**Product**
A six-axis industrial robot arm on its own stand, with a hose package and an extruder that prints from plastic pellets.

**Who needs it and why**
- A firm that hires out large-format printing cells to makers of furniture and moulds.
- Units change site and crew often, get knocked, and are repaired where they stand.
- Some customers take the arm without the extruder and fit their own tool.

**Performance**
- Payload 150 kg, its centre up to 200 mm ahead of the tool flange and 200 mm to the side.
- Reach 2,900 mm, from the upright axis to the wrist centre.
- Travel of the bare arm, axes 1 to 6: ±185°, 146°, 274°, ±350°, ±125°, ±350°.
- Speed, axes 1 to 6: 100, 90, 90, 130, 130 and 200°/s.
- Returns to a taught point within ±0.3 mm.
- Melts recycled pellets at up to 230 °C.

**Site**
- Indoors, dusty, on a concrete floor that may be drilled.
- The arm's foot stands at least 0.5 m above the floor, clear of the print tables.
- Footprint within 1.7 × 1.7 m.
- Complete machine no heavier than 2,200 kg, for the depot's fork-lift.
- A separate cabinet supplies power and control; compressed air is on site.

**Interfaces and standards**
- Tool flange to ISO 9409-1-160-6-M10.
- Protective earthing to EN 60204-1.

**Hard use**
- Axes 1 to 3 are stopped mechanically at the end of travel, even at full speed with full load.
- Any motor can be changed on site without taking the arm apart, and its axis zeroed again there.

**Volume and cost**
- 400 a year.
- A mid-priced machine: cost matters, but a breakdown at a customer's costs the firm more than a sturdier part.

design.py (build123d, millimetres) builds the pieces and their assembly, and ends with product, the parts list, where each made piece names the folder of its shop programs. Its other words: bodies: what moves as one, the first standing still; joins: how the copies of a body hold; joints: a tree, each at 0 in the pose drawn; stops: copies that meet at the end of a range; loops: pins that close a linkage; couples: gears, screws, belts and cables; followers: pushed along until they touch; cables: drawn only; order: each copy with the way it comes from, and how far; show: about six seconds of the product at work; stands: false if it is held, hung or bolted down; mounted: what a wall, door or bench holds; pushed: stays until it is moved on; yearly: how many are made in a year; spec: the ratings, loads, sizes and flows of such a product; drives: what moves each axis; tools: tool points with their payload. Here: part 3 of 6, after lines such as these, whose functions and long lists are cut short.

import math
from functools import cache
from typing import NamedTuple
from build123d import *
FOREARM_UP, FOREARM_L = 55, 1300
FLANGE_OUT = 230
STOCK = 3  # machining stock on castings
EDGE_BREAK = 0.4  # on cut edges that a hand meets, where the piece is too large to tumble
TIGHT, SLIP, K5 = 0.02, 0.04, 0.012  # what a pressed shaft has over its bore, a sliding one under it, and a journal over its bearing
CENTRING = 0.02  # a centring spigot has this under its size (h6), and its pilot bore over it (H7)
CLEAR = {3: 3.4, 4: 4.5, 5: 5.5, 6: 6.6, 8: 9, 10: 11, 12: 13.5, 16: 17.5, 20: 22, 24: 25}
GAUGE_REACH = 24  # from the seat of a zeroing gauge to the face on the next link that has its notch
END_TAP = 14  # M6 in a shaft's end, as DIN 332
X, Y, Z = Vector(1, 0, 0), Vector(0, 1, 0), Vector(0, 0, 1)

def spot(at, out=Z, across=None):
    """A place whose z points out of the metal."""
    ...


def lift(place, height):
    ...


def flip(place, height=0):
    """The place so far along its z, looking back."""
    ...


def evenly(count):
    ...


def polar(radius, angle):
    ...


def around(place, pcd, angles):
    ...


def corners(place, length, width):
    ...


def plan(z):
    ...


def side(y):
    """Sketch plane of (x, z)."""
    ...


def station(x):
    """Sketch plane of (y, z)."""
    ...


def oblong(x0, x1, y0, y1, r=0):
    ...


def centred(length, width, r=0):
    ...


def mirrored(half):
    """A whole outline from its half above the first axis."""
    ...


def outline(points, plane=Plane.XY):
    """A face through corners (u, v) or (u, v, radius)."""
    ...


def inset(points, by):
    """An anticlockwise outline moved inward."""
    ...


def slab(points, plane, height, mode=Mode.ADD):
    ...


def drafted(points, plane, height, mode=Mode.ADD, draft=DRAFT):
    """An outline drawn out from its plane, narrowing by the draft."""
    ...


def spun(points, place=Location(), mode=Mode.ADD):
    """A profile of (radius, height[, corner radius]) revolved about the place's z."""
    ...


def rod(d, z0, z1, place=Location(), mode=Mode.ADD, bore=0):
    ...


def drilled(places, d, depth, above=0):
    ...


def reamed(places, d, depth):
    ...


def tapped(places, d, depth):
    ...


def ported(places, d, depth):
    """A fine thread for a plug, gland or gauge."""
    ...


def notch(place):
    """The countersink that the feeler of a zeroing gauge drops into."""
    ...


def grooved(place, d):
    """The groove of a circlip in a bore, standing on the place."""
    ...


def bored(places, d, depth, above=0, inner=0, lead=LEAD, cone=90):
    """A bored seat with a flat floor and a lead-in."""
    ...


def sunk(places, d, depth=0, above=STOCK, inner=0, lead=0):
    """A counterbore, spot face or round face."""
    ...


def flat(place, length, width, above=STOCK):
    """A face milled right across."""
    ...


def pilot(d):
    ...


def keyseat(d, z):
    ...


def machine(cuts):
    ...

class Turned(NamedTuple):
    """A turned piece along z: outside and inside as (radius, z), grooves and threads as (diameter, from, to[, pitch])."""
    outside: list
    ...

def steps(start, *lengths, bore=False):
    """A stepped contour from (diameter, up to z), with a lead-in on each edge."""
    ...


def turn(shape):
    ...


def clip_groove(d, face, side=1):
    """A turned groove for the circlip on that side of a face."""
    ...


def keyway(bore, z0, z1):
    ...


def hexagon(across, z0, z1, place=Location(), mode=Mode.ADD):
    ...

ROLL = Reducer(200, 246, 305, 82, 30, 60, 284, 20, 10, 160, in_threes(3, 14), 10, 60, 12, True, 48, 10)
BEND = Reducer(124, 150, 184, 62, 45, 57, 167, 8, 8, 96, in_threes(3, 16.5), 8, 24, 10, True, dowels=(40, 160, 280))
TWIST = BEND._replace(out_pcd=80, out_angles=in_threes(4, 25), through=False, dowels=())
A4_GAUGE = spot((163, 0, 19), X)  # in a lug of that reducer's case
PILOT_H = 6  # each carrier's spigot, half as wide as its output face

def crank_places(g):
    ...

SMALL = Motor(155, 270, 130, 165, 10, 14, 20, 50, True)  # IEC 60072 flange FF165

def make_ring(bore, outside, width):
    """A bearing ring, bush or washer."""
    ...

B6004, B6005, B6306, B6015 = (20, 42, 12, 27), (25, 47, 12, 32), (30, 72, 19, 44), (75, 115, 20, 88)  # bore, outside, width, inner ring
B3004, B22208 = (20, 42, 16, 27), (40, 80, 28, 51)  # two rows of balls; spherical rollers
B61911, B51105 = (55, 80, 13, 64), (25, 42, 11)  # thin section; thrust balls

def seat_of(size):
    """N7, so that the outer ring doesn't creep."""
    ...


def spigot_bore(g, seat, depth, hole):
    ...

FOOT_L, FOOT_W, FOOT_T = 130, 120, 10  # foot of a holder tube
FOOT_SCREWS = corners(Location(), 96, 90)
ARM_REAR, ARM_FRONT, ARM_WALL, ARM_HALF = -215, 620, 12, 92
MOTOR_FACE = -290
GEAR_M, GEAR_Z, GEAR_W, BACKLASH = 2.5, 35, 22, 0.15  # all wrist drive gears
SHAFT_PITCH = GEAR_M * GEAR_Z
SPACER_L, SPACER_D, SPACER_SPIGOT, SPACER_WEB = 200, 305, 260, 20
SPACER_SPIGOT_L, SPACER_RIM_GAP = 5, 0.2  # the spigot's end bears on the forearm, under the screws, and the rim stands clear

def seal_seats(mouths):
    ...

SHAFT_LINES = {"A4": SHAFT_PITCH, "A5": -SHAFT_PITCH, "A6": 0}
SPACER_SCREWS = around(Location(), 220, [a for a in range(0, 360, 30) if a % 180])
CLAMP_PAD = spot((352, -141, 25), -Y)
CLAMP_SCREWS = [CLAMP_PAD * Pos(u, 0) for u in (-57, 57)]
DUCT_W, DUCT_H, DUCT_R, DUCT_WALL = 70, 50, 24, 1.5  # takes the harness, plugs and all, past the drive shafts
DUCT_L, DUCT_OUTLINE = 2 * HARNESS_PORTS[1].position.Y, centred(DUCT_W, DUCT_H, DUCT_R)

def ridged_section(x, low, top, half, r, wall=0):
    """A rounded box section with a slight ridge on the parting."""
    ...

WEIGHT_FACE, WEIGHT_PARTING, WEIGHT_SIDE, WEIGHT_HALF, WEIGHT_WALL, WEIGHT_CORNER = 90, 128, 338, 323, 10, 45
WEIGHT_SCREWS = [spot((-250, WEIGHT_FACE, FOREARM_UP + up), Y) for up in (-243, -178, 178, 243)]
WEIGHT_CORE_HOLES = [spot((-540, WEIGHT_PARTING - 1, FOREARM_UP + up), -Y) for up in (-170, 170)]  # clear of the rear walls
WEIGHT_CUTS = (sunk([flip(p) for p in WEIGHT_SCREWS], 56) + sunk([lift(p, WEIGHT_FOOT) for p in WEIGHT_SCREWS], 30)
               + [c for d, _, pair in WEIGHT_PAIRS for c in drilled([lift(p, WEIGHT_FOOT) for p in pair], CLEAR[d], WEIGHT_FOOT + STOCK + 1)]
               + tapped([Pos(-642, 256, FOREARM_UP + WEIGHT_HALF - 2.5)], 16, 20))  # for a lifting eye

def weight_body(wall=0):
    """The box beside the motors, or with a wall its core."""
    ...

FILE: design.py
@cache
def counterweight_skin():
    with BuildPart() as part:
        add(weight_body())
        for s in (-1, 1):
            def band(inner, outer):
                return sorted((FOREARM_UP + s * inner, FOREARM_UP + s * outer))
            loft([outline(oblong(x0, x1, *band(WEIGHT_HALF - 25 + e, WEIGHT_HALF - e), 6), side(y))
                  for y, x0, x1, e in ((WEIGHT_PARTING, -690, -205, 0), (-60, -668, -209, 3.6), (-98, -630, -210, 4.4))], ruled=True)  # cheek
            wall = [(x, FOREARM_UP + s * up) for x, up in ((-666, 305), (-640, 140), (-590, 30), (-576, 30), (-626, 140), (-652, 305))]
            drafted(wall[::s], side(WEIGHT_PARTING), 195, draft=1.1)  # rear wall
            drafted(oblong(-287, -217, *band(145, WEIGHT_HALF - 10), 8), side(WEIGHT_PARTING), WEIGHT_PARTING - WEIGHT_FACE - 2)  # foot
        for place in WEIGHT_SCREWS:
            spun([(0, 3), (26, 3), (24, -STOCK), (0, -STOCK)], place)
    return part.part


@cache
def counterweight_room():
    with BuildPart() as part:
        add(weight_body(WEIGHT_WALL))
        for place in WEIGHT_CORE_HOLES:
            rod(120, -WEIGHT_WALL - 5, 20, place)
    return part.part


def make_counterweight():
    with BuildPart() as part:
        add(counterweight_skin())
        add(counterweight_room(), mode=Mode.SUBTRACT)
        machine(WEIGHT_CUTS)
    return part.part


SPACER = Turned(steps(-SPACER_SPIGOT_L, (SPACER_SPIGOT - SLIP, SPACER_RIM_GAP), (SPACER_D, SPACER_L)), grooves=[(SPACER_D - 2, z, z + 3) for z in (9, 21, SPACER_L - 24, SPACER_L - 12)],
                groove_edge=EDGE_BREAK)
FRONT_SEATS = [Pos(up, 0, SPACER_WEB) for up in SHAFT_LINES.values()]
FRONT_SEALS = [flip(p, SPACER.outside[0][1] - SPACER_WEB) for p in FRONT_SEATS]
SPACER_PLUGS = [spot((s * (SPACER_D / 2 - 3), 0, 97), X * s) for s in (1, -1)]  # fill and drain
SEALING_WASHER = (10.7, 18, 1.5)  # the heads of the spacer's screws stand in its oil
SPACER_WASHERS = [lift(p, SPACER_WEB - SEALING_WASHER[2]) for p in SPACER_SCREWS]
SPACER_CUTS = (spigot_bore(ROLL, Pos(0, 0, SPACER_L), 40, 200) + tapped(ROLL.case_holes(Pos(0, 0, SPACER_L)), 10, 23)
               + sunk([Pos(0, 0, SPACER_WEB)], 190, inner=30) + bored(FRONT_SEATS, pilot(B6005[1]), B6005[2] + 1, STOCK, lead=0)
               + seal_seats(FRONT_SEALS) + sunk(SPACER_WASHERS, SEALING_WASHER[1] + 4) + drilled([flip(p, -SPACER_SPIGOT_L) for p in SPACER_SCREWS], CLEAR[10], SPACER_WEB + 7)
               + sunk(SPACER_PLUGS, 36, above=4) + ported(SPACER_PLUGS, 16, 15))


@cache
def spacer_skin():
    with BuildPart() as part:
        spun([(0, -5 - STOCK), (SPACER_D / 2 + 2, -5 - STOCK), (SPACER_D / 2 + 6, SPACER_L + STOCK), (0, SPACER_L + STOCK)])
    return part.part


@cache
def spacer_room():
    with BuildPart() as part:
        spun([(0, SPACER_WEB), (139, SPACER_WEB, 12), (139, SPACER_L - 48, 10), (120, SPACER_L - 34), (120, SPACER_L + 25), (0, SPACER_L + 25)])
    return part.part


def make_spacer():
    with BuildPart() as part:
        turn(SPACER)
        add(spacer_room(), mode=Mode.SUBTRACT)
        machine(SPACER_CUTS)
    return part.part


# The three drive shafts, their gears and couplings
SHAFT_D, JOURNAL_D, BAR_D = 20, 25, 28
REAR_GEAR = MOTOR_FACE + SMALL.shaft_l - GEAR_W
FRONT_GEAR = {"A4": 713, "A5": 689, "A6": 644}  # A6 has a coupling there
TUBE_D, ROLL_INPUT_D = 30, 50
END_WASHER = (CLEAR[6], 28, 3)
LAND_D, LAND_L = 27.92, 16  # plunge-ground for the shaft seals
LANDS = [ARM_REAR + B6005[2], ARM_FRONT + SPACER_WEB - B6005[2] - LAND_L]


def end_taps(shape):
    return tapped([flip(Location(), shape.outside[0][1]), Pos(0, 0, shape.outside[-1][1])], 6, END_TAP)


def drive_shaft(axis):
    start = REAR_GEAR + (GEAR_W if axis == "A6" else 0)
    shape = Turned(steps(start + 0.5, (SHAFT_D + TIGHT, start + GEAR_W), (JOURNAL_D + K5, ARM_REAR + B6005[2]), (BAR_D, ARM_FRONT + SPACER_WEB - B6005[2]),
                         (JOURNAL_D + K5, FRONT_GEAR[axis]), (SHAFT_D + TIGHT, FRONT_GEAR[axis] + GEAR_W - 0.5)),
                   grooves=[clip_groove(JOURNAL_D, ARM_REAR, -1), clip_groove(JOURNAL_D, ARM_FRONT + SPACER_WEB)])
    return shape, keyseat(SHAFT_D, start + GEAR_W / 2) + keyseat(SHAFT_D, FRONT_GEAR[axis] + GEAR_W / 2) + ([] if axis == "A6" else end_taps(shape))


def make_shaft(shape, cuts):
    with BuildPart() as part:
        turn(shape)
        machine(cuts)
    return part.part


def make_end_washer():
    return make_ring(*END_WASHER)


def make_drive_shaft(axis):
    with BuildPart() as part:
        add(make_shaft(*drive_shaft(axis)))
        for z in LANDS:
            rod(BAR_D + 2, z, z + LAND_L, mode=Mode.SUBTRACT, bore=LAND_D)
    return part.part


def make_a4_drive_shaft():
    return make_drive_shaft("A4")


def make_a5_drive_shaft():
    return make_drive_shaft("A5")


def make_a6_drive_shaft():
    return make_drive_shaft("A6")


def half_tooth(radius, teeth, play):
    """Half the angle that a 20 degree involute tooth spans at that radius."""
    base = GEAR_M * teeth / 2 * math.cos(math.radians(20))
    pressure = math.acos(min(base / radius, 1))
    return math.degrees((math.pi / 2 - play / GEAR_M) / teeth + math.tan(math.radians(20)) - math.radians(20) - math.tan(pressure) + pressure)


def gear_blank(bore):
    return Turned(steps(0, (GEAR_M * (GEAR_Z + 2), GEAR_W)), steps(0, (bore, GEAR_W), bore=True))


def make_spur_gear(bore=SHAFT_D):
    radii = [SHAFT_PITCH / 2 + f * GEAR_M for f in (-1.25, -1, 0, 1.1)]
    flanks = [[polar(r, 180 / GEAR_Z + s * (180 / GEAR_Z - half_tooth(r, GEAR_Z, BACKLASH))) for r in radii] for s in (-1, 1)]
    with BuildPart() as part:
        turn(gear_blank(bore))
        with BuildSketch() as gap:
            with BuildLine():
                for flank in flanks:
                    ThreePointArc(*flank[1:])
                Polyline(flanks[0][1], flanks[0][0], flanks[1][0], flanks[1][1])
                Line(flanks[0][-1], flanks[1][-1])
            make_face()
        tooth_gap = extrude(amount=GEAR_W, dir=Z, mode=Mode.PRIVATE)
        with PolarLocations(0, GEAR_Z):
            add(tooth_gap, mode=Mode.SUBTRACT)
        keyway(bore, 0, GEAR_W)
    return part.part


def make_a4_gear():
    return make_spur_gear(ROLL_INPUT_D - TIGHT)


def make_a5_gear():
    return make_spur_gear(TUBE_D - TIGHT)


# One half is shrunk onto the drive shaft; the wrist's long shaft slides into the other.
COUPLING = Turned(steps(0, (38, 2 * GEAR_W)), steps(0, (SHAFT_D - TIGHT, GEAR_W), (SHAFT_D + SLIP, 2 * GEAR_W), bore=True))


def make_coupling():
    with BuildPart() as part:
        turn(COUPLING)
        keyway(SHAFT_D, 0, 2 * GEAR_W)
    return part.part


def make_motor_coupling():
    """Two crowned hubs in a toothed sleeve take up 0.3 of offset; drawn as one"""
    with BuildPart() as part:
        turn(COUPLING._replace(outside=steps(0, (36, 4), (52, 2 * GEAR_W - 4), (36, 2 * GEAR_W))))
        keyway(SHAFT_D, 0, 2 * GEAR_W)
    return part.part


# ---------------------------------------------------------------- in-line wrist, about its centre
NECK = ARM_FRONT + SPACER_L + ROLL.flange_to - FOREARM_L
FORK_GAP, FORK_SEAT, FORK_SIDE, THROAT = 104, 122, 142, -166
SWING_HALF, SWING_NOSE, FLANGE_T = 101, 200, 25
FLANGE_D, FLANGE_PCD, FLANGE_BORE, FLANGE_RECESS = 200, 160, 100, 8  # ISO 9409-1-160-6-M10
COVER_H, COVER_LIP = 75, 18
BELT_Y, BELT_W, PULLEY_Z, PULLEY_D, BELT_BACK = 181, 20, 24, 59.75, 2.5  # HTD 8M
PULLEY_Y, PULLEY_W = BELT_Y - 0.5, BELT_W + 1
ROLLER_D, ROLLER_THROW, ROLLER_FOOT, ROLLER_GRIP = 62, 6, FORK_SEAT + 2, 64  # eccentric belt rollers
CROSS_X = {"A5": -324, "A6": -244}
# Each belt (848-8M and 688-8M) is a tooth longer than its centres ask, so it goes on slack. The roller takes those 8 up at half throw, and 2.5 more or less at full throw
ROLLER_AT = {"A5": Vector(-130, 28.5), "A6": Vector(-130, 32.5)}
BEVEL_Z, BEVEL_BACK, BEVEL_FRONT, SHIM_T = 25, 50, 22, 4  # mitre gears, measured from the cones' apex
A4_AT = spot((NECK, 0, 0), -X, Z)
A5_AT = spot((0, BEND.flange_from - FORK_SEAT, 0), -Y, Z)
A6_AT = spot((FLANGE_OUT - FLANGE_T, 0, 0), -X, Z)
CARTRIDGES = {"A5 cross shaft": spot((CROSS_X["A5"], 0, 0), -Y, Z), "A6 cross shaft": spot((CROSS_X["A6"], 0, 0), Y, Z), "A6 centre shaft": spot((0, 0, 0), Y, Z)}
CARTRIDGE_D, CARTRIDGE_FLANGE, CARTRIDGE_PCD, CARTRIDGE_GRIP, CARTRIDGE_END = B6015[0], 112, 96, 10, BELT_Y - 7
CARTRIDGE_SCREWS = around(Pos(0, 0, FORK_SEAT), CARTRIDGE_PCD, evenly(4))
FORK_OUTLINE = mirrored([(124, 124, 116), (-392, 92, 50)])
COVER_SCREWS = [Pos(u, s * v) for u, v in ((-382, 40), (-295, 88), (-198, 94), (-101, 100), (-5, 106), (83, 76)) for s in (-1, 1)] + [Pos(114, 0)]
COVERS = [spot((0, s * FORK_SIDE, 0), Y * s) for s in (-1, 1)]
ROLLERS = [cover * Pos(at.X - ROLLER_THROW, at.Y, ROLLER_FOOT - FORK_SIDE) for cover, at in zip(COVERS, ROLLER_AT.values())]
THROAT_SLOPE = [Vector(THROAT, 0, 27), Vector(-244, 0, 135)]
WRIST_BUFFERS = [Rot(a, 0, 0) * spot(0.64 * THROAT_SLOPE[0] + 0.36 * THROAT_SLOPE[1], Y.cross(THROAT_SLOPE[1] - THROAT_SLOPE[0])) for a in (0, 180)]
THROAT_D, THROAT_FLANGE, THROAT_GRIP, THROAT_FLATS = 70, 98, 8, 76  # the inner shaft's cartridge; its gear passes the bore
THROAT_SEAT = spot((THROAT - THROAT_GRIP, 0, 0), X, Z)
THROAT_SCREWS = around(Location(), 84, (65, 115, 245, 295))
NECK_BEARING, NECK_GAP, NECK_PLAY = NECK + PILOT_H, 0.5, 0.1  # the tube's bearing stands out of its seat: the carrier's spigot takes the gear's thrust
NECK_SEAT_L = B6306[2] + NECK_PLAY - NECK_GAP
NECK_SEAT, NECK_BORE = lift(A4_AT, -PILOT_H - NECK_GAP), 67.5  # the tube's gear passes behind its bearing
WRIST_PLUGS = [Pos(-318, -84, 95), Pos(-250, -76, 99)]
A5_GAUGE, A6_GAUGE = spot((142, SWING_HALF + GAUGE_REACH, 0), Y), spot((FLANGE_OUT - FLANGE_T / 2, FLANGE_D / 2 + GAUGE_REACH, 0), Y)
A4_NOTCH = A4_AT * lift(A4_GAUGE, -GAUGE_REACH)
WRIST_CUTS = ([c for cover in COVERS for c in flat(cover * Pos(-134, 0), 530, 250) + tapped([cover * p for p in COVER_SCREWS], 6, 14)]
              + [c for at in CARTRIDGES.values() for c in sunk([lift(at, FORK_SEAT)], CARTRIDGE_FLANGE + 4, above=20) + bored([lift(at, FORK_SEAT)], CARTRIDGE_D, 26)
                 + tapped([at * p for p in CARTRIDGE_SCREWS], 6, 12)]
              + sunk([lift(A5_AT, BEND.flange_from)], BEND.flange + 4, above=20) + bored([lift(A5_AT, BEND.flange_from)], pilot(BEND.body), 19)
              + tapped(BEND.case_holes(lift(A5_AT, BEND.flange_from)), 8, 21)
              + sunk([A4_AT], 255, inner=40) + bored([A4_AT], ROLL.output / 2, PILOT_H + NECK_GAP, inner=40) + bored([NECK_SEAT], seat_of(B6306), NECK_SEAT_L, inner=40)
              + sunk([lift(NECK_SEAT, -NECK_SEAT_L)], NECK_BORE, 10, 0, 40) + tapped(ROLL.out_holes(A4_AT), 10, 20) + notch(A4_NOTCH)
              + sunk([THROAT_SEAT], THROAT_FLANGE + 2, above=THROAT_GRIP + 1) + bored([THROAT_SEAT], THROAT_D, 21, lead=0) + tapped([THROAT_SEAT * p for p in THROAT_SCREWS], 6, 14)
              + sunk(ROLLERS, 24) + tapped(ROLLERS, 8, 23) + tapped(WRIST_BUFFERS, 6, 8)
              + sunk(WRIST_PLUGS, 28, above=8) + ported(WRIST_PLUGS, 16, 24) + ported([A5_GAUGE], 10, GAUGE_REACH))


@cache
def wrist_skin():
    pocket = mirrored([(90, 90, 84), (-362, 66, 50)])
    with BuildPart() as part:
        for way in (-1, 1):
            drafted(inset(FORK_OUTLINE, -3), side(0), way * (FORK_SIDE + STOCK), draft=1.2)
            x, _, z = A4_NOTCH.position
            drafted([(x - 7, z - 8), (NECK + 2, z - 8), (NECK + 2, 115), (NECK + 26, 115), (NECK + 14, z, 6), (x - 7, z)], side(0), way * 9)  # tongue for the notch of axis 4
        drafted(oblong(100, A5_GAUGE.position.X + 14, -15, 15, 12), side(FORK_GAP), FORK_GAP - A5_GAUGE.position.Y)  # lug of the gauge of axis 5
        spun([(0, STOCK), (122, STOCK), (122, -20, 6), (118, -30, 6), (116, -250), (0, -250)], A4_AT)
        for cover in COVERS:
            drafted(pocket, Plane(lift(cover, STOCK)), FORK_SEAT - FORK_SIDE, Mode.SUBTRACT, 5)
    return part.part


@cache
def wrist_rooms():
    """The room of the bevel gears, and the fork's gap."""
    with BuildPart() as gears:
        slab(mirrored([(-193, 40, 15), (-222, 82, 15), (NECK + 32, 80, 40)]), side(98), 196)
        fillet(gears.edges().filter_by(Plane.XZ), 8)
        rod(NECK_BORE - 2 * STOCK, -39, 25, A4_AT)
    with BuildPart() as gap:
        slab(mirrored([(165, THROAT_SLOPE[1].Z), (THROAT_SLOPE[1].X, THROAT_SLOPE[1].Z), (THROAT, THROAT_SLOPE[0].Z, 10)]), side(FORK_GAP), 2 * FORK_GAP)
    return gears.part, gap.part


def make_wrist_body():
    with BuildPart() as part:
        add(wrist_skin())
        add(list(wrist_rooms()), mode=Mode.SUBTRACT)
        machine(WRIST_CUTS)
    return part.part


COVER_CUTS = (flat(flip(Pos(-134, 0)), 530, 250) + sunk([lift(p, COVER_LIP) for p in COVER_SCREWS], 23, above=COVER_H - COVER_LIP)
              + drilled([lift(p, COVER_LIP) for p in COVER_SCREWS], CLEAR[6], COVER_LIP + 1))


def cover_room():
    with BuildPart() as part:
        loft([outline(inset(FORK_OUTLINE, by), plan(z)) for by, z in ((21, -STOCK), (23.5, 12), (27, COVER_H - 14), (40, COVER_H - 7))], ruled=True)
    return part.part


def cover_skin():
    with BuildPart() as part:
        loft([outline(inset(FORK_OUTLINE, by), plan(z)) for by, z in ((0, -STOCK), (0.5, 14), (6, 40), (15, COVER_H - 13), (26, COVER_H - 3), (36, COVER_H))], ruled=True)
    return part.part


def make_wrist_cover():
    with BuildPart() as part:
        add(cover_skin())
        add(cover_room(), mode=Mode.SUBTRACT)
        machine(COVER_CUTS)
    return part.part


SWING_ROWS = [(0, -102, 102, SWING_HALF - 2, 20), (68, -117, 117, SWING_HALF, 66), (136, -109, 109, SWING_HALF, 92), (SWING_NOSE + STOCK, -102, 102, SWING_HALF, 97)]
A6_SEAT = flip(A6_AT, TWIST.flange_to)
TRUNNION_SEAT = spot((0, SWING_HALF - 1, 0), Y, Z)
TRUNNION_CLIP = lift(TRUNNION_SEAT, -10)  # holds the trunnion's outer ring
A6_WALL, A6_WALL_T, A6_FLANGE = 80, 18, 104  # seat of the cartridge of the A6 pinion, whose gear passes the bore
A6_CARTRIDGE_SEAT, A6_CARTRIDGE_SCREWS = spot((A6_WALL, 0, 0), X, Z), around(Location(), 88, evenly(4))
SWING_PLUGS = [spot((-102, 0, 0), -X), spot((0, 0, -102), -Z)]  # fill and drain of the bevel gears' room
A6_PLUGS = [spot((108, 0, s * 109), Z * s) for s in (-1, 1)]  # and of the reducer's
SWING_CUTS = (sunk([lift(A5_AT, 5)], BEND.body + 5, above=20, inner=146) + sunk([A5_AT], BEND.body + 5, above=5, inner=50) + bored([A5_AT], BEND.output / 2, 30, inner=50)
              + tapped(BEND.out_holes(A5_AT), 8, 20) + bored(BEND.dowel_holes(A5_AT), 10, 10) + notch(lift(A5_GAUGE, -GAUGE_REACH))
              + bored([TRUNNION_SEAT], seat_of(B6015), B6015[2] + 10, 2, 102) + grooved(TRUNNION_CLIP, B6015[1])
              + sunk([spot((SWING_NOSE, 0, 0), X)], FLANGE_D + 8, above=6, inner=176) + sunk([lift(A6_SEAT, STOCK + 1)], TWIST.flange + 2, above=49, inner=178) + sunk([A6_SEAT], TWIST.flange + 2, above=6, inner=134)
              + spigot_bore(TWIST, A6_SEAT, 6, 120) + tapped(TWIST.case_holes(A6_SEAT), 8, 20)
              + sunk([A6_CARTRIDGE_SEAT], A6_FLANGE + 4, inner=54) + bored([A6_CARTRIDGE_SEAT], THROAT_D, A6_WALL_T + 1, inner=54)
              + tapped([A6_CARTRIDGE_SEAT * p for p in A6_CARTRIDGE_SCREWS], 6, 12)
              + sunk(SWING_PLUGS, 42, above=11) + ported(SWING_PLUGS, 16, 17) + sunk(A6_PLUGS, 28, above=8) + ported(A6_PLUGS, 16, 46) + ported([A6_GAUGE], 10, 21))


@cache
def swing_skin():
    with BuildPart() as part:
        spun([(0, 1 - SWING_HALF), (103, 1 - SWING_HALF, 14), (106, 0), (103, SWING_HALF - 1, 14), (0, SWING_HALF - 1)], spot((0, 0, 0), Y))
        loft([ridged_section(*row) for row in SWING_ROWS])
        drafted(oblong(-48, 12, -14, 14, 10), Plane(lift(A6_GAUGE, -28)), 28)  # lug of the gauge of axis 6
        slab(oblong(SWING_NOSE + STOCK, FLANGE_OUT + 5, -20, 20), side(FLANGE_D / 2 + 6), 20, Mode.SUBTRACT)
    return part.part


@cache
def swing_room():
    with BuildPart() as part:
        slab(mirrored([(62, 92, 20), (-91, 90, 88)]), side(63), 113)
        spun([(0, -120), (74, -120), (74, -80), (28, -80), (28, 0), (52, 0), (52, 120), (0, 120)], spot((0, 0, 0), Y))
        spun([(0, 50), (THROAT_D / 2 - STOCK, 50), (THROAT_D / 2 - STOCK, A6_WALL + STOCK), (68, A6_WALL + STOCK, 10),
              (68, A6_SEAT.position.X + STOCK), (90, A6_SEAT.position.X + STOCK), (90, 225), (0, 225)], spot((0, 0, 0), X))
    return part.part


def make_swing_housing():
    with BuildPart() as part:
        add(swing_skin())
        add(swing_room(), mode=Mode.SUBTRACT)
        machine(SWING_CUTS)
    return part.part


NOSE = BEVEL_BACK + SHIM_T
BEVEL_KEY = (BEVEL_BACK + BEVEL_FRONT) / 2
A5_INPUT_END, A6_INPUT_END = BELT_Y + BELT_W + A5_AT.position.Y, A6_AT.position.X - BEVEL_FRONT - 0.5  # from their reducers' output faces
CARTRIDGE = Turned(steps(NOSE, (CARTRIDGE_D - 0.01, FORK_SEAT), (CARTRIDGE_FLANGE, FORK_SEAT + CARTRIDGE_GRIP), (56, CARTRIDGE_END)),
                   steps(NOSE, (seat_of(B6004), NOSE + B6004[2]), (36, CARTRIDGE_END - B6004[2]), (seat_of(B6004), CARTRIDGE_END), bore=True))
CARTRIDGE_CUTS = drilled([lift(p, CARTRIDGE_GRIP) for p in CARTRIDGE_SCREWS], CLEAR[6], CARTRIDGE_GRIP + 1)
THROAT_CLIP, THROAT_END = NOSE + B6004[2], THROAT - CROSS_X["A6"]  # the circlips behind the bearing take the gear's thrust
THROAT_CARTRIDGE = Turned(steps(NOSE - 3, (THROAT_D - CENTRING, THROAT_END - THROAT_GRIP), (THROAT_FLANGE, THROAT_END)),
                          steps(NOSE - 3, (36, NOSE), (seat_of(B6004), THROAT_END), bore=True), inner_grooves=[clip_groove(B6004[1], THROAT_CLIP)])
THROAT_CUTS = (drilled([lift(p, THROAT_END) for p in THROAT_SCREWS], CLEAR[6], THROAT_GRIP + 1)
               + [c for s in (-1, 1) for c in flat(spot((s * (THROAT_FLATS / 2 + 10), 0, THROAT_END - THROAT_GRIP - 1), Z, Y), 70, 20, THROAT_GRIP + 1)])
# The A6 pinion runs in two bearings 58 apart, each against a shoulder of a steel cartridge
A6_BEARINGS = (NOSE, 112)
A6_CLIP = A6_BEARINGS[1] + B6005[2]
A6_CARTRIDGE = Turned(steps(NOSE, (THROAT_D - CENTRING, A6_WALL), (A6_FLANGE, A6_WALL + CARTRIDGE_GRIP), (60, A6_CLIP)),
                      steps(NOSE, (seat_of(B6004), NOSE + B6004[2]), (36, A6_BEARINGS[1] - 3), (42, A6_BEARINGS[1]), (seat_of(B6005), A6_CLIP), bore=True))
A6_CARTRIDGE_CUTS = drilled([lift(p, A6_WALL + CARTRIDGE_GRIP) for p in A6_CARTRIDGE_SCREWS], CLEAR[6], CARTRIDGE_GRIP + 1)
A6_PINION = [(d, A6_AT.position.X - x) for d, x in ((JOURNAL_D + K5, A6_BEARINGS[1]), (30, NOSE + B6004[2] + 3), (JOURNAL_D, NOSE + B6004[2]), (SHAFT_D, BEVEL_FRONT + 0.5))]
# A cap on the carrier of axis 4 holds a bearing 25 from the A4 gear and 50 from the A5 gear. It carries the A4 pinion and, through the needle
# bearings in that, the A5 tube, whose other bearing is 146 further on: 1.15 kN with both drives at their peak.
ROLL_CAP_TOP, ROLL_BEARING, ROLL_CAP_END, ROLL_CAP_SKIRT = ROLL.height + 20, 124, 143, ROLL.height - 4
ROLL_CLIP = ROLL_BEARING + B61911[2]
ROLL_CAP = Turned(steps(ROLL_CAP_SKIRT, (220, ROLL_CAP_TOP), (100, ROLL_CAP_END)),
                  steps(ROLL_CAP_SKIRT, (pilot(1.05 * ROLL.output), ROLL.height), (74, ROLL_BEARING), (seat_of(B61911), ROLL_CAP_END), bore=True),
                  inner_grooves=[clip_groove(B61911[1], ROLL_CLIP)])
ROLL_CAP_CUTS = (sunk([flip(p, ROLL.height) for p in crank_places(ROLL)], 64, ROLL.gear_width + 3, 0)  # rooms of the crank gears, screw holes, ways for the oil
                 + drilled(ROLL.out_holes(Pos(0, 0, ROLL_CAP_TOP)), CLEAR[10], 21) + drilled(around(Pos(0, 0, ROLL_CAP_TOP), ROLL.out_pcd, evenly(3)), 20, 6))
ROLL_PINION = [(62, ROLL_BEARING), (B61911[0] + K5, 145), (ROLL_INPUT_D + TIGHT, 167)]
TUBE_SEAL, INNER_SEAL = (TUBE_D, ROLL.hollow, 8), (SHAFT_D, 26, 4)  # round the tube and in it: they keep the spacer's oil from the bevel gears' grease
CROSS_SHAFT = Turned(steps(BEVEL_FRONT + 0.5, (SHAFT_D, NOSE + B6004[2]), (JOURNAL_D, CARTRIDGE_END - B6004[2]), (SHAFT_D, BELT_Y + BELT_W)))
CROSS_SHAFT_CUTS = keyseat(SHAFT_D, BEVEL_KEY) + keyseat(SHAFT_D, BELT_Y + BELT_W / 2) + end_taps(CROSS_SHAFT)
TUBE_START, TUBE_END = FRONT_GEAR["A5"] - FOREARM_L, CROSS_X["A5"] - BEVEL_FRONT
A5_TUBE = (Turned(steps(TUBE_START, (TUBE_D + TIGHT, TUBE_START + GEAR_W + 1), (TUBE_D - SLIP, NECK_BEARING), (TUBE_D + K5, NECK_BEARING + B6306[2]),
                        (35, CROSS_X["A5"] - BEVEL_BACK), (TUBE_D + TIGHT, TUBE_END)), steps(TUBE_START, (21, TUBE_END - INNER_SEAL[2]), (INNER_SEAL[1], TUBE_END), bore=True)),
           keyseat(TUBE_D, TUBE_START + GEAR_W / 2) + keyseat(TUBE_D, CROSS_X["A5"] - BEVEL_KEY))
INNER_START = FRONT_GEAR["A6"] + GEAR_W - FOREARM_L
A6_INNER_SHAFT = (Turned(steps(INNER_START + 0.5, (SHAFT_D, CROSS_X["A6"] + THROAT_CLIP + 4)),
                         grooves=[clip_groove(SHAFT_D, CROSS_X["A6"] + BEVEL_FRONT, -1), clip_groove(SHAFT_D, CROSS_X["A6"] + THROAT_CLIP)]),
                  keyseat(SHAFT_D, INNER_START + GEAR_W / 2) + keyseat(SHAFT_D, CROSS_X["A6"] + BEVEL_KEY))
INNER_LAND_D, INNER_LAND = 19.9, TUBE_END - (INNER_SEAL[2] + LAND_L) / 2  # hardened and plunge-ground for the seal in the tube
SHIM = Turned(steps(0, (26, SHIM_T)), steps(0, (20.25, SHIM_T), bore=True))
GUIDE_D, GUIDE_T = 68, 1.5  # the discs that keep a belt on its pulley
INNER_GUIDE, OUTER_GUIDE = (SHAFT_D + 0.3, GUIDE_D, GUIDE_T), (CLEAR[6], GUIDE_D, GUIDE_T)
SLEEVE = Turned(steps(CARTRIDGE_END, (26, PULLEY_Y - GUIDE_T)), steps(CARTRIDGE_END, (20.25, PULLEY_Y - GUIDE_T), bore=True))
PULLEY = Turned(steps(0, (PULLEY_D, PULLEY_W)), steps(0, (SHAFT_D - TIGHT, PULLEY_W), bore=True))
GROOVE_DEPTH, GROOVE_R, GROOVE_FLARE, TOOTH_R = 3.4, 2.7, 11, 0.9  # HTD 8M, as ISO 13050 H8M: depth, root radius, slope of the flanks, tip radius
CAP_FLANGE, CAP_BEARING, CAP_H, CAP_SEAL = 9, 24, 44, (JOURNAL_D, 35, 5)  # its two-row bearing carries the pinion and the belt's pull
CAP_TOP, CAP_BORE_R = 28, pilot(BEND.body) / 2
CAP_PLUGS = around(Pos(0, 0, CAP_TOP), 110, (0, 180))  # fill and drain of axis 5
GEAR_CAP = Turned(steps(0, (BEND.flange, CAP_FLANGE), (146, CAP_TOP), (60, CAP_H)),
                  [(CAP_BORE_R + BEND.seal().lead(), 0), (CAP_BORE_R, BEND.seal().lead() / math.tan(math.radians(30)))]
                  + steps(0, (2 * CAP_BORE_R, 5.2), (134, 17), (28, CAP_BEARING - CAP_SEAL[2] - 0.5), (CAP_SEAL[1], CAP_BEARING), (seat_of(B3004), CAP_H), bore=True)[2:],
                  inner_grooves=[clip_groove(B3004[1], CAP_BEARING + B3004[2])])
FLANGE_FLOOR = FLANGE_T - FLANGE_RECESS
FLANGE_GRIP = FLANGE_FLOOR - 8.5  # the screws' heads lie under the recess
GEAR_CAP_CUTS = drilled(BEND.case_holes(Pos(0, 0, CAP_FLANGE)), CLEAR[8], CAP_FLANGE + 1) + ported(CAP_PLUGS, 16, 15)
TOOL_FLANGE = Turned(steps(0, (FLANGE_D, FLANGE_T)), steps(0, (TWIST.output / 2, FLANGE_FLOOR), (FLANGE_BORE, FLANGE_T), bore=True))
TOOL_SCREWS, TOOL_PIN = around(Location(), FLANGE_PCD, evenly(6)), Pos(FLANGE_PCD / 2, 0)
TOOL_FLANGE_CUTS = (tapped([lift(p, FLANGE_T) for p in TOOL_SCREWS], 10, FLANGE_T + 3) + reamed([lift(TOOL_PIN, FLANGE_T)], 10, 10)
                    + sunk(TWIST.out_holes(Pos(0, 0, FLANGE_FLOOR)), 14.5, FLANGE_FLOOR - FLANGE_GRIP, 0) + drilled(TWIST.out_holes(Pos(0, 0, FLANGE_FLOOR)), CLEAR[8], FLANGE_FLOOR + 1)
                    + notch(flip(A6_AT).inverse() * lift(A6_GAUGE, -GAUGE_REACH)))


def make_bevel_cartridge():
    with BuildPart() as part:
        turn(CARTRIDGE)
        machine(CARTRIDGE_CUTS)
    return part.part


def make_throat_cartridge():
    with BuildPart() as part:
        turn(THROAT_CARTRIDGE)
        machine(THROAT_CUTS)
    return part.part


def make_a6_cartridge():
    with BuildPart() as part:
        turn(A6_CARTRIDGE)
        machine(A6_CARTRIDGE_CUTS)
    return part.part


def make_roll_bearing_cap():
    with BuildPart() as part:
        turn(ROLL_CAP)
        machine(ROLL_CAP_CUTS)
    return part.part


def make_cross_shaft():
    return make_shaft(CROSS_SHAFT, CROSS_SHAFT_CUTS)


def make_a5_tube_shaft():
    return make_shaft(*A5_TUBE)


def make_a6_inner_shaft():
    with BuildPart() as part:
        add(make_shaft(*A6_INNER_SHAFT))
        rod(SHAFT_D + 2, INNER_LAND, INNER_LAND + LAND_L, mode=Mode.SUBTRACT, bore=INNER_LAND_D)
    return part.part


def make_bevel_shim():
    with BuildPart() as part:
        turn(SHIM)
    return part.part


def make_pulley_sleeve():
    with BuildPart() as part:
        turn(SLEEVE)
    return part.part


def pulley_groove():
    """One groove, on the x axis. Its tip radii run out just over the rim, which stays as turned."""
    rim, flare = PULLEY_D / 2 + 0.03, math.radians(GROOVE_FLARE)
    apex = PULLEY_D / 2 - GROOVE_DEPTH + GROOVE_R - GROOVE_R / math.sin(flare)
    corner = GROOVE_FLARE - math.degrees(math.asin(apex / rim * math.sin(flare)))
    return outline(mirrored([polar(rim + 2, 178 / PULLEY_Z), polar(rim, 178 / PULLEY_Z), (*polar(rim, corner), TOOTH_R), (apex, 0, GROOVE_R)]))


def make_pulley():
    with BuildPart() as part:
        turn(PULLEY)
        groove = extrude(pulley_groove(), PULLEY_W, dir=Z, mode=Mode.PRIVATE)
        with PolarLocations(0, PULLEY_Z):
            add(groove, mode=Mode.SUBTRACT)
        keyway(SHAFT_D, 0, PULLEY_W)
    return part.part


def make_inner_belt_guide():
    return make_ring(*INNER_GUIDE)


def make_outer_belt_guide():
    return make_ring(*OUTER_GUIDE)

def make_tension_roller():
    """Turned on its screw until the belt is taut. The roller is drawn in one with its eccentric"""
    foot = PULLEY_Y - ROLLER_FOOT
    with BuildPart() as part:
        rod(22, 0, foot)
        hexagon(24, foot - 14, foot - 4)
        rod(ROLLER_D, foot, foot + PULLEY_W, Pos(ROLLER_THROW, 0))
        machine(sunk([Pos(0, 0, ROLLER_GRIP)], 15, above=PULLEY_W) + sunk([Pos(0, 0, ROLLER_GRIP)], 8.4, ROLLER_GRIP, 0))
    return part.part


def belt_outline(axis, by):
    """Round both pulleys and under the roller, so far outside the pulleys' rims."""
    far, roller, r, back = X * CROSS_X[axis], ROLLER_AT[axis], PULLEY_D / 2 + by, ROLLER_D / 2 + BELT_BACK - by
    a, b = [to.normalized().rotate(Axis.Z, s * math.degrees(math.acos((r + back) / to.length))) for to, s in ((roller, -1), (roller - far, 1))]
    with BuildLine() as path:
        ThreePointArc(-Y * r, X * r, a * r)
        Line(a * r, roller - a * back)
        ThreePointArc(roller - a * back, roller - Y * back, roller - b * back)
        Line(roller - b * back, far + b * r)
        ThreePointArc(far + b * r, far - X * r, far - Y * r)
        Line(far - Y * r, -Y * r)
    return Face(path.wire())


def make_belt(axis):
    """Drawn as its back, without teeth"""
    outer, inner = belt_outline(axis, BELT_BACK), belt_outline(axis, 0.05)
    with BuildPart() as part:
        extrude(outer, BELT_W, dir=Z)
        extrude(inner, BELT_W, dir=Z, mode=Mode.SUBTRACT)
    return part.part


def make_bevel_gear(bore):
    """A mitre gear with its apex at the origin. The teeth have the involute of its back cone."""
    r, root2 = GEAR_M * BEVEL_Z / 2, math.sqrt(2)

    def on_back_cone(height):
        return r + height / root2, r - height / root2

    def gap(z):
        flanks = []
        for s, order in ((-1, 1), (1, -1)):
            for f in (-1.25, -0.4, 0.3, 1.2)[::order]:
                radius, level = on_back_cone(f * GEAR_M)
                half = 180 / BEVEL_Z - half_tooth(r * root2 + f * GEAR_M, BEVEL_Z * root2, BACKLASH) * root2
                flanks.append(polar(radius * z / level, 90 + s * half))
        return outline(flanks, plan(z))

    tip, heel = on_back_cone(GEAR_M), on_back_cone(-3 * GEAR_M)
    with BuildPart() as part:
        spun([(19, BEVEL_FRONT), (0.72 * tip[0], 0.72 * tip[1]), tip, heel, (24, heel[1]), (24, BEVEL_BACK), *reversed(steps(BEVEL_FRONT, (bore, BEVEL_BACK), bore=True))])
        spun([(17, 0), (0.72 * tip[0], 0.72 * tip[1]), (19, 25.5), (17, 25.5)], mode=Mode.SUBTRACT)
        tooth_gap = loft([gap(18), gap(38)], ruled=True, mode=Mode.PRIVATE)
        with PolarLocations(0, BEVEL_Z):
            add(tooth_gap, mode=Mode.SUBTRACT)
        keyway(bore, BEVEL_FRONT - 2, BEVEL_BACK)
    return part.part


def make_gear_cap():
    with BuildPart() as part:
        turn(GEAR_CAP)
        machine(GEAR_CAP_CUTS)
    return part.part


def make_tool_flange():
    with BuildPart() as part:
        turn(TOOL_FLANGE)
        machine(TOOL_FLANGE_CUTS)
    return part.part


# ---------------------------------------------------------------- hose package
HOSE_D, CONDUIT_D, HOLDER_TUBE_D, HOLDER_TUBE_WALL = 88, 82, 50, 3
HOLDER_H, BLOCK_HALF, SLEEVE_D, TAIL_D, TAIL_L = 125, 50, 112, 102, 200
HOLDER_SCREWS = [Pos(0, v, HOLDER_H + 18) for v in (-87, 87)]
HOLDER_THREADS = [lift(p, -18.5) for p in HOLDER_SCREWS]
TUBE_FOOT_OUTLINE = centred(FOOT_L, FOOT_W, 8)
TUBE_FOOT_CUTS = drilled([lift(p, FOOT_T) for p in FOOT_SCREWS], CLEAR[10], FOOT_T)
STAY_T, STAY_OUT, STAY_UP = 20, 80, 100
STAY_OUTLINE = [(-50, 0), (50, 0), (STAY_OUT + 55, STAY_UP + 5, 30), (STAY_OUT + 10, STAY_UP + 55, 30), (-50, 25, 10)]
SOCKET_TUBE_D, SOCKET_TUBE_WALL, SOCKET_TUBE_L, SOCKET_TUBE_ON, LOCK_SCREW_ON = 60.3, 5, 400, 55, 30  # the arm tube is bolted into it
LINK_TUBE_L, TOOL_TUBE_L, TOOL_TUBE_IN, CROSS_PIN_UP, HOLDER_STUD = 450, 720, 45, 22, 18
TOOL_TUBE_CUTS = drilled([spot((HOLDER_TUBE_D / 2, 0, CROSS_PIN_UP), X)], 10, HOLDER_TUBE_D + 1)  # for its cross pin
ARM_TUBE_BACK, ARM_TUBE_ON, ARM_TUBE_BEND, ARM_TUBE_OUT = 540, 85, 110, 710
SOCKET_TUBE_AT, LOCK_SCREW = spot((SOCKET_TUBE_ON, 0, 0), -X), spot((LOCK_SCREW_ON, -SOCKET_TUBE_D / 2, 0), -Y)
LOCK_HOLE = 10.2
ARM_TUBE_CUTS = drilled([LOCK_SCREW], LOCK_HOLE, SOCKET_TUBE_D + 1)
SOCKET_TUBE_CUTS = drilled([SOCKET_TUBE_AT.inverse() * LOCK_SCREW], LOCK_HOLE, SOCKET_TUBE_D + 1)


def make_tube_foot():
    with BuildPart() as part:
        slab(TUBE_FOOT_OUTLINE, Plane.XY, FOOT_T)
        machine(TUBE_FOOT_CUTS)
    return part.part


def stay_cuts(tube_d):
    return drilled([Pos(STAY_OUT, STAY_UP, STAY_T)], tube_d + 0.3, STAY_T)


def make_tube_stay(tube_d=HOLDER_TUBE_D):
    with BuildPart() as part:
        slab(STAY_OUTLINE, Plane.XY, STAY_T)
        machine(stay_cuts(tube_d))
    return part.part


def make_socket_stay():
    return make_tube_stay(SOCKET_TUBE_D)


def make_socket_tube():
    with BuildPart() as part:
        rod(SOCKET_TUBE_D, 0, SOCKET_TUBE_L, bore=SOCKET_TUBE_D - 2 * SOCKET_TUBE_WALL)
        machine(SOCKET_TUBE_CUTS)
    return part.part


def make_tube_cap():
    with BuildPart() as part:
        r = HOLDER_TUBE_D / 2
        spun([(0, -12), (r - HOLDER_TUBE_WALL - 1, -12), (r - HOLDER_TUBE_WALL + 0.3, -9), (r - HOLDER_TUBE_WALL + 0.3, 0), (r, 0), (r, 4, 3), (0, 4)])
    return part.part


def make_link_tube():
    return make_ring(HOLDER_TUBE_D - 2 * HOLDER_TUBE_WALL, HOLDER_TUBE_D, LINK_TUBE_L)


def make_tool_tube():
    with BuildPart() as part:
        rod(HOLDER_TUBE_D, 0, TOOL_TUBE_L, bore=HOLDER_TUBE_D - 2 * HOLDER_TUBE_WALL)
        machine(TOOL_TUBE_CUTS)
    return part.part


def make_arm_tube():
    with BuildPart() as part:
        with BuildLine():
            corner = ARM_TUBE_ON + ARM_TUBE_BEND
            FilletPolyline((-ARM_TUBE_BACK, 0), (corner, 0), (corner, ARM_TUBE_BEND + ARM_TUBE_OUT), radius=ARM_TUBE_BEND)
        with BuildSketch(station(-ARM_TUBE_BACK)):
            Circle(HOLDER_TUBE_D / 2)
            Circle(HOLDER_TUBE_D / 2 - HOLDER_TUBE_WALL, mode=Mode.SUBTRACT)
        sweep()
        machine(ARM_TUBE_CUTS)
    return part.part


PINCH_SCREWS = [flip(Pos(u, 36, 20 - BLOCK_HALF)) for u in (-30, 30)]
PINCH_THREADS = [lift(p, 18.5 - BLOCK_HALF) for p in PINCH_SCREWS]


def make_tube_clamp():
    """Round a tube along x; two screws draw its slit shut, and the holder's stud goes into its top."""
    with BuildPart() as part:
        Box(110, 104, 2 * BLOCK_HALF)
        fillet(part.edges().filter_by(Axis.X), 20)
        chamfer(part.faces().filter_by(Axis.X).edges(), 6)
        rod(HOLDER_TUBE_D, -60, 60, spot((0, 0, 0), X), Mode.SUBTRACT)
        slab(oblong(-60, 60, 0, 60), plan(-1.5), 3, Mode.SUBTRACT)
        machine(sunk([Pos(0, 0, BLOCK_HALF)], 12, HOLDER_STUD + 2, 0) + sunk(PINCH_SCREWS, 18, above=20) + sunk(PINCH_SCREWS, CLEAR[10], BLOCK_HALF - 20, 0) + sunk(PINCH_THREADS, 10, 34, 0))
    return part.part


def make_hose_holder():
    """Foot on z = 0; the hose runs along x."""
    ring = spot((0, 0, HOLDER_H), X)
    with BuildPart() as part:
        spun([(0, -36), (70, -36, 5), (80, -22, 5), (80, 22, 5), (70, 36, 5), (0, 36)], ring)
        slab(centred(52, 196, 10), plan(HOLDER_H - 24), 48)
        spun([(0, -HOLDER_STUD), (6, -HOLDER_STUD), (6, 0), (32, 0), (32, 20), (28, 30), (34, HOLDER_H - 60), (0, HOLDER_H - 60)])
        rod(SLEEVE_D, -40, 40, ring, Mode.SUBTRACT)
        for v in (-100, 76):  # the joint of its halves, which are drawn as one
            slab(oblong(-40, 40, v, v + 24), plan(HOLDER_H - 0.5), 1, Mode.SUBTRACT)
        machine(sunk(HOLDER_SCREWS, 15, above=20) + sunk(HOLDER_SCREWS, CLEAR[8], 18, 0) + sunk(HOLDER_THREADS, 8, 20, 0))
    return part.part


def make_hose_sleeve():
    r, tail = SLEEVE_D / 2, TAIL_D / 2
    with BuildPart() as part:
        spun([(HOSE_D / 2 + 3, -55), (r, -55), (r, 44), (tail, 50), (tail, TAIL_L - 15), (tail + 4, TAIL_L - 12), (tail + 4, TAIL_L), (HOSE_D / 2 + 3, TAIL_L), (HOSE_D / 2 + 1, 0)])
    return part.part


def make_band_clip(d, width):
    with BuildPart() as part:
        rod(d + 1.6, 0, width, bore=d)
        rod(10, -12, 14, spot((d / 2 + 5.4, 0, width / 2), Y))
    return part.part


CLAMP_H, CLAMP_W, CUFF_D, CUFF_OUT = 56, 44, 90, 70
CLAMP_EYE = spot((0, 0, CLAMP_H), Y)


def make_conduit_clamp():
    with BuildPart() as part:
        slab([(-70, 0), (70, 0), (70, 76, 5), (46, 76), (28, 110, 20), (-28, 110, 20), (-46, 76), (-70, 76, 5)], side(CLAMP_W / 2), CLAMP_W)
        rod(CUFF_D, -CLAMP_W, CLAMP_W, CLAMP_EYE, Mode.SUBTRACT)
        for u in (-70, 64):  # the joint of its halves, which are drawn as one
            slab(oblong(u, u + 6, -CLAMP_W, CLAMP_W), plan(CLAMP_H - 0.5), 1, Mode.SUBTRACT)
        machine(sunk([CLAMP_PAD.inverse() * lift(p, 76) for p in CLAMP_SCREWS], CLEAR[8], 76, 0))
    return part.part


def make_conduit_cuff():
    """A rubber sleeve that the clamp squeezes onto the conduit, with a bead at its free end."""
    r, end = CUFF_D / 2, -CUFF_OUT
    with BuildPart() as part:
        spun([(CONDUIT_D / 2, end), (r + 5, end, 4), (r + 5, end + 12, 4), (r, end + 12), (r, CLAMP_W / 2), (CONDUIT_D / 2, CLAMP_W / 2)])
    return part.part


def make_harness_bush():
    """Slit, so that it goes round the leads once they are laid."""
    bore = inset(DUCT_OUTLINE, DUCT_WALL)
    with BuildPart() as part:
        loft([outline(inset(bore, by), plan(z)) for by, z in ((0.5, -14), (-0.4, -12), (-0.4, 0))], ruled=True)
        for k in range(5):  # three ribs
            slab(inset(bore, -1.5 if k % 2 else -4), plan(4 * k), 4)
        loft([outline(inset(bore, by), plan(z)) for by, z in ((2.5, -14), (2.5, 2), (1.5, 5), (1.5, 20))], ruled=True, mode=Mode.SUBTRACT)
        slab(oblong(0, DUCT_W, -0.1, 0.1), plan(-14), 34, Mode.SUBTRACT)
    return part.part


# ---------------------------------------------------------------- pellet extruder
FLANGE_FACE = spot((FLANGE_OUT, 0, 0), X, Z)
ADAPTER_T, RISER_T, BACK_T, PROFILE, FRONT_T = 45, 72, 10, 45, 8
ADAPTER = Turned(steps(2 - FLANGE_RECESS, (FLANGE_BORE - SLIP, 0), (208, ADAPTER_T)), steps(2 - FLANGE_RECESS, (60, ADAPTER_T - 5), (FLANGE_BORE, ADAPTER_T), bore=True))
ADAPTER_CUTS = drilled([lift(p, ADAPTER_T) for p in TOOL_SCREWS], CLEAR[10], ADAPTER_T + 1) + reamed([flip(TOOL_PIN)], 10, 12)
RISER = Turned(steps(-4, (FLANGE_BORE - SLIP, 0), (196, RISER_T)), steps(-4, (80, RISER_T), bore=True))
TOOL_TUBE_SEAT = Rot(0, 0, -48) * spot((94, -12, RISER_T / 2), X)
CROSS_PIN = TOOL_TUBE_SEAT * spot((RISER_T / 2, 0, CROSS_PIN_UP - TOOL_TUBE_IN), X)
RISER_CUTS = (drilled([lift(p, RISER_T) for p in TOOL_SCREWS], CLEAR[10], RISER_T + 1) + bored([TOOL_TUBE_SEAT], HOLDER_TUBE_D - 4 * TIGHT, TOOL_TUBE_IN, 5, lead=0)
              + reamed([CROSS_PIN], 10, RISER_T + 2))
BACK_AT = lift(FLANGE_FACE, ADAPTER_T + RISER_T)  # here x is up and y to the right
FRONT_AT = lift(BACK_AT, BACK_T + PROFILE)
FRAME_FACE = FRONT_AT.position.X + FRONT_T
FRAME_LOW, FRAME_TOP, PROFILE_APART, FRAME_SCREW_APART = -205, 470, 235, 190
FRAME_SCREWS = corners(Location(), FRAME_SCREW_APART, PROFILE_APART)
BACK_OUTLINE = centred(220, PROFILE_APART + PROFILE, 6)
BACK_CUTS = drilled([lift(p, BACK_T) for p in TOOL_SCREWS], CLEAR[10], BACK_T) + tapped([lift(p, BACK_T) for p in FRAME_SCREWS], 8, BACK_T + 3)
SLOT = [(22.5, -22.5), (22.5, -5), (17, -5), (17, -10), (14, -10), (10, -6), (10, 6), (14, 10), (17, 10), (17, 5), (22.5, 5)]  # 45 x 45 profile, slot 10
PROFILE_SECTION = [p for c, s in ((1, 0), (0, 1), (-1, 0), (0, -1)) for p in [(u * c - v * s, u * s + v * c) for u, v in SLOT]]
PROFILE_CORE = 10
PROFILES = [Pos(FRAME_FACE - FRONT_T - PROFILE / 2, s * PROFILE_APART / 2) for s in (-1, 1)]
PROFILE_CUTS = drilled([spot((10, 0, s * FRAME_SCREW_APART / 2), X) for s in (-1, 1)], CLEAR[8], 21)
SCREW_X, SCREW_D, GEARBOX_LOW, GEARBOX_TOP, WORM_OUT = 472, 30, -65, 35, 50
EXTRUDER = Pos(SCREW_X, 0, 0)
GEARBOX_SCREWS = corners(Pos((GEARBOX_LOW + GEARBOX_TOP) / 2, 0), 70, 80)
FITTED = {"Temperature controller": (235, 15), "Heater supply": (105, 5), "Heater relay": (240, 88), "Air filter": (425, -85)}  # up, to the right
FITTED_SCREWS = [Pos(s * 22, 0) for s in (-1, 1)]
EARTH_SCREW = Pos(60, 80, FRONT_T)
FRONT_OUTLINE = oblong(FRAME_LOW + 15, FRAME_TOP - 5, -138, 138, 4)
FRONT_CUTS = (drilled([lift(p, FRONT_T) for p in FRAME_SCREWS + GEARBOX_SCREWS], CLEAR[8], FRONT_T)
              + drilled([Pos(*at, FRONT_T) * p for at in FITTED.values() for p in FITTED_SCREWS], CLEAR[6], FRONT_T + 1) + tapped([EARTH_SCREW], 6, FRONT_T + 2))
FEED_TOP, FEED_LOW, BARREL_LOW, NOZZLE_TIP = -195, -348, -528, -552
LANTERN_PCD = 96
# Spigots centre gearbox, lantern, feed housing and barrel on each other: the barrel strays 0.05 of the 0.125 that the screw has in it.
# The melt's thrust, 2.4 kN running and 15 kN with the nozzle shut, goes through the radial bearing's inner ring and a collar into a thrust bearing
GEARBOX_SPIGOT, BARREL_SPIGOT, SPIGOT_H = 70, 58, 4
SCREW_SHOULDER = FEED_TOP + SPIGOT_H
COLLAR_FROM = SCREW_SHOULDER + B6005[2]
COLLAR_TO = COLLAR_FROM + 8
THRUST_COLLAR = Turned(steps(COLLAR_FROM, (31, COLLAR_FROM + 2), (40, COLLAR_TO)), steps(COLLAR_FROM, (JOURNAL_D + SLIP, COLLAR_TO), bore=True))
LANTERN = Turned(steps(FEED_TOP, (116, GEARBOX_LOW)), steps(FEED_TOP, (pilot(B6005[1]), COLLAR_FROM + 0.3), (B51105[1] + 0.5, COLLAR_TO + B51105[2]), (30, GEARBOX_LOW - SPIGOT_H - 0.5),
                                                           (pilot(GEARBOX_SPIGOT), GEARBOX_LOW), bore=True))
LANTERN_SCREWS = around(flip(Location()), LANTERN_PCD, evenly(4))
LANTERN_CUTS = drilled([Pos(0, 0, FEED_TOP) * p for p in LANTERN_SCREWS], CLEAR[8], 66) + drilled([Pos(0, 0, GEARBOX_LOW) * flip(p) for p in LANTERN_SCREWS], CLEAR[8], 66)
FEED_FLANGE = 18
SCREW_KEYWAY = 8.1  # DIN 6885 sliding fit D10 on the 8 key of the worm wheel, so that the journal alone centres the screw
FEED = Turned(steps(FEED_LOW - SPIGOT_H, (80, FEED_TOP - FEED_FLANGE), (120, FEED_TOP), (B6005[1] - CENTRING, SCREW_SHOULDER)),
              steps(FEED_LOW - SPIGOT_H, (pilot(BARREL_SPIGOT), FEED_LOW), (48, FEED_LOW + 24), (SCREW_D + 1, SCREW_SHOULDER - 3), (40, SCREW_SHOULDER), bore=True),
              inner_grooves=[(49, FEED_LOW + 20, FEED_LOW + 24)], inner_threads=[(48, FEED_LOW, FEED_LOW + 20, 2)])
INLET_SLOPE, INLET_D, INLET_L, AIR_PIPE_D, AIR_PIPE_L, PIPE_WALL, PIPE_UNION_L = 49, 35, 88, 35, 205, 3, 34
INLET_AT = Pos(0, 0, -317) * Rot(0, 90 - INLET_SLOPE, 0) * Pos(0, 0, 44)
AIR_PIPE_AT = spot((0, 28, -295), Y)
AIR_ELBOW_AT = spot((0, -37, -280), -Y, Z)
AIR_TURN = Vector(-29, 0, -288)  # the cooling air's two drillings meet behind the screw's bore
AIR_SPOT_D, AIR_SPOT_DEPTH = 8, 4  # each starts on a spot face square to the drill
AIR_STARTS = [lift(spot(mouth, mouth - AIR_TURN), -AIR_SPOT_DEPTH) for mouth in (AIR_PIPE_AT.position - X * 8, AIR_ELBOW_AT.position - X * 3)]
AIR_WAYS = sunk(AIR_STARTS, AIR_SPOT_D, above=2 * AIR_SPOT_DEPTH) + [c for p in AIR_STARTS for c in drilled([p], 6, (p.position - AIR_TURN).length + 1)]
FEED_CUTS = (drilled([Pos(0, 0, FEED_TOP) * flip(p) for p in LANTERN_SCREWS], CLEAR[8], FEED_FLANGE + 1)
             + bored([lift(INLET_AT, 42)], INLET_D, 42, lead=0) + sunk([INLET_AT], 26, 37, 0)
             + bored([lift(AIR_PIPE_AT, 12)], AIR_PIPE_D, 12, lead=0) + sunk([AIR_ELBOW_AT], 28, above=4) + AIR_WAYS)
HOT_BARREL_D, HEATER_W = 60, 50
HEAT_BREAK = (35, FEED_LOW - 20, FEED_LOW - 5)  # a thin neck, which with the cooling air keeps the pellets' throat near 75 C
HEATERS = [BARREL_LOW + 2 + k * (HEATER_W + 3) for k in (2, 1, 0)]
HOT_BORE, HOT_BORE_FROM, HOT_BORE_TO = SCREW_D + 0.25, BARREL_LOW + 18, FEED_LOW + 20  # hardened and ground


def hot_barrel_shape(bore):
    return Turned(steps(BARREL_LOW, (HOT_BARREL_D, HEAT_BREAK[1]), (BARREL_SPIGOT - CENTRING, FEED_LOW), (48, HOT_BORE_TO)), steps(BARREL_LOW, (36, HOT_BORE_FROM), (bore, HOT_BORE_TO), bore=True),
                  [(45, FEED_LOW, FEED_LOW + 4), HEAT_BREAK], [(37, BARREL_LOW + 14, HOT_BORE_FROM)], [(48, FEED_LOW + 4, HOT_BORE_TO, 2)], [(36, BARREL_LOW, BARREL_LOW + 14, 2)])


HOT_BARREL = hot_barrel_shape(HOT_BORE)
NOZZLE = Turned([(5, NOZZLE_TIP), (22, NOZZLE_TIP + 12)] + steps(NOZZLE_TIP + 12, (44, BARREL_LOW), (36, BARREL_LOW + 14))[2:],
                [(2.5, NOZZLE_TIP), (2.5, BARREL_LOW + 14)], [(33, BARREL_LOW, BARREL_LOW + 4)], threads=[(36, BARREL_LOW + 4, BARREL_LOW + 14, 2)])
HOT_BARREL_CUTS = drilled([spot((-HOT_BARREL_D / 2, 0, HEATERS[0] + HEATER_W / 2), -X)], 6, 5)  # both for a hook spanner
NOZZLE_CUTS = drilled([spot((-22, 0, BARREL_LOW - 6), -X)], 5, 5) + drilled([Pos(0, 0, BARREL_LOW + 14)], 25, 0.5)
HOPPER_D, HOPPER_L, HOPPER_NECK, HOPPER_WALL = 155, 360, INLET_D - 0.08, 2
HOPPER_AT = lift(INLET_AT, INLET_L - 25)


def make_tool_adapter():
    with BuildPart() as part:
        turn(ADAPTER)
        machine(ADAPTER_CUTS)
    return part.part


def make_tool_riser():
    with BuildPart() as part:
        turn(RISER)
        machine(RISER_CUTS)
    return part.part


def make_tool_back_plate():
    with BuildPart() as part:
        slab(BACK_OUTLINE, Plane.XY, BACK_T)
        machine(BACK_CUTS)
    return part.part


def make_tool_front_plate():
    with BuildPart() as part:
        slab(FRONT_OUTLINE, Plane.XY, FRONT_T)
        chamfer(part.edges().filter_by(Plane.XY), EDGE_BREAK)
        machine(FRONT_CUTS)
    return part.part


def make_tool_profile():
    with BuildPart() as part:
        slab(PROFILE_SECTION, plan(FRAME_LOW), FRAME_TOP - FRAME_LOW)
        rod(PROFILE_CORE, FRAME_LOW, FRAME_TOP, mode=Mode.SUBTRACT)
        machine(PROFILE_CUTS)
    return part.part


def make_profile_cap():
    with BuildPart() as part:
        slab(centred(PROFILE, PROFILE, 3), Plane.XY, -4)
        turn(Turned(steps(-1, (PROFILE_CORE + 2 * SLIP, 10))))
    return part.part


def make_bearing_lantern():
    with BuildPart() as part:
        turn(LANTERN)
        machine(LANTERN_CUTS)
    return part.part


def make_thrust_collar():
    with BuildPart() as part:
        turn(THRUST_COLLAR)
    return part.part


def make_feed_housing():
    with BuildPart() as part:
        turn(FEED)
        machine(FEED_CUTS)
    return part.part


def make_inlet_pipe():
    return make_ring(INLET_D - 2 * PIPE_WALL, INLET_D, INLET_L)


def make_air_pipe():
    return make_ring(AIR_PIPE_D - 2 * PIPE_WALL, AIR_PIPE_D, AIR_PIPE_L)


def make_pipe_union():
    with BuildPart() as part:
        rod(AIR_PIPE_D, 0, PIPE_UNION_L)
        hexagon(46, 6, PIPE_UNION_L - 4)
        rod(20, 0, PIPE_UNION_L, mode=Mode.SUBTRACT)
    return part.part


def make_air_elbow():
    with BuildPart() as part:
        with BuildLine(Plane.XZ):
            FilletPolyline((0, 0), (0, 62), (58, 62), radius=28)
        with BuildSketch():
            Circle(13)
            Circle(10, mode=Mode.SUBTRACT)
        sweep()
    return part.part


def make_extruder_barrel():
    with BuildPart() as part:
        turn(HOT_BARREL)
        machine(HOT_BARREL_CUTS)
    return part.part


def make_nozzle():
    with BuildPart() as part:
        turn(NOZZLE)
        machine(NOZZLE_CUTS)
    return part.part


def hopper_profile(wall=0, past=0):
    neck, r = HOPPER_NECK / 2 + HOPPER_WALL - wall, HOPPER_D / 2 - wall
    return [(0, -past), (neck, -past), (neck, 45 + wall / 2, 10 + wall), (r, 115 + wall / 2, 70 - wall), (r, HOPPER_L + past), (0, HOPPER_L + past)]


def make_hopper():
    with BuildPart() as part:
        spun(hopper_profile())
        spun(hopper_profile(HOPPER_WALL), mode=Mode.SUBTRACT)
    return part.part
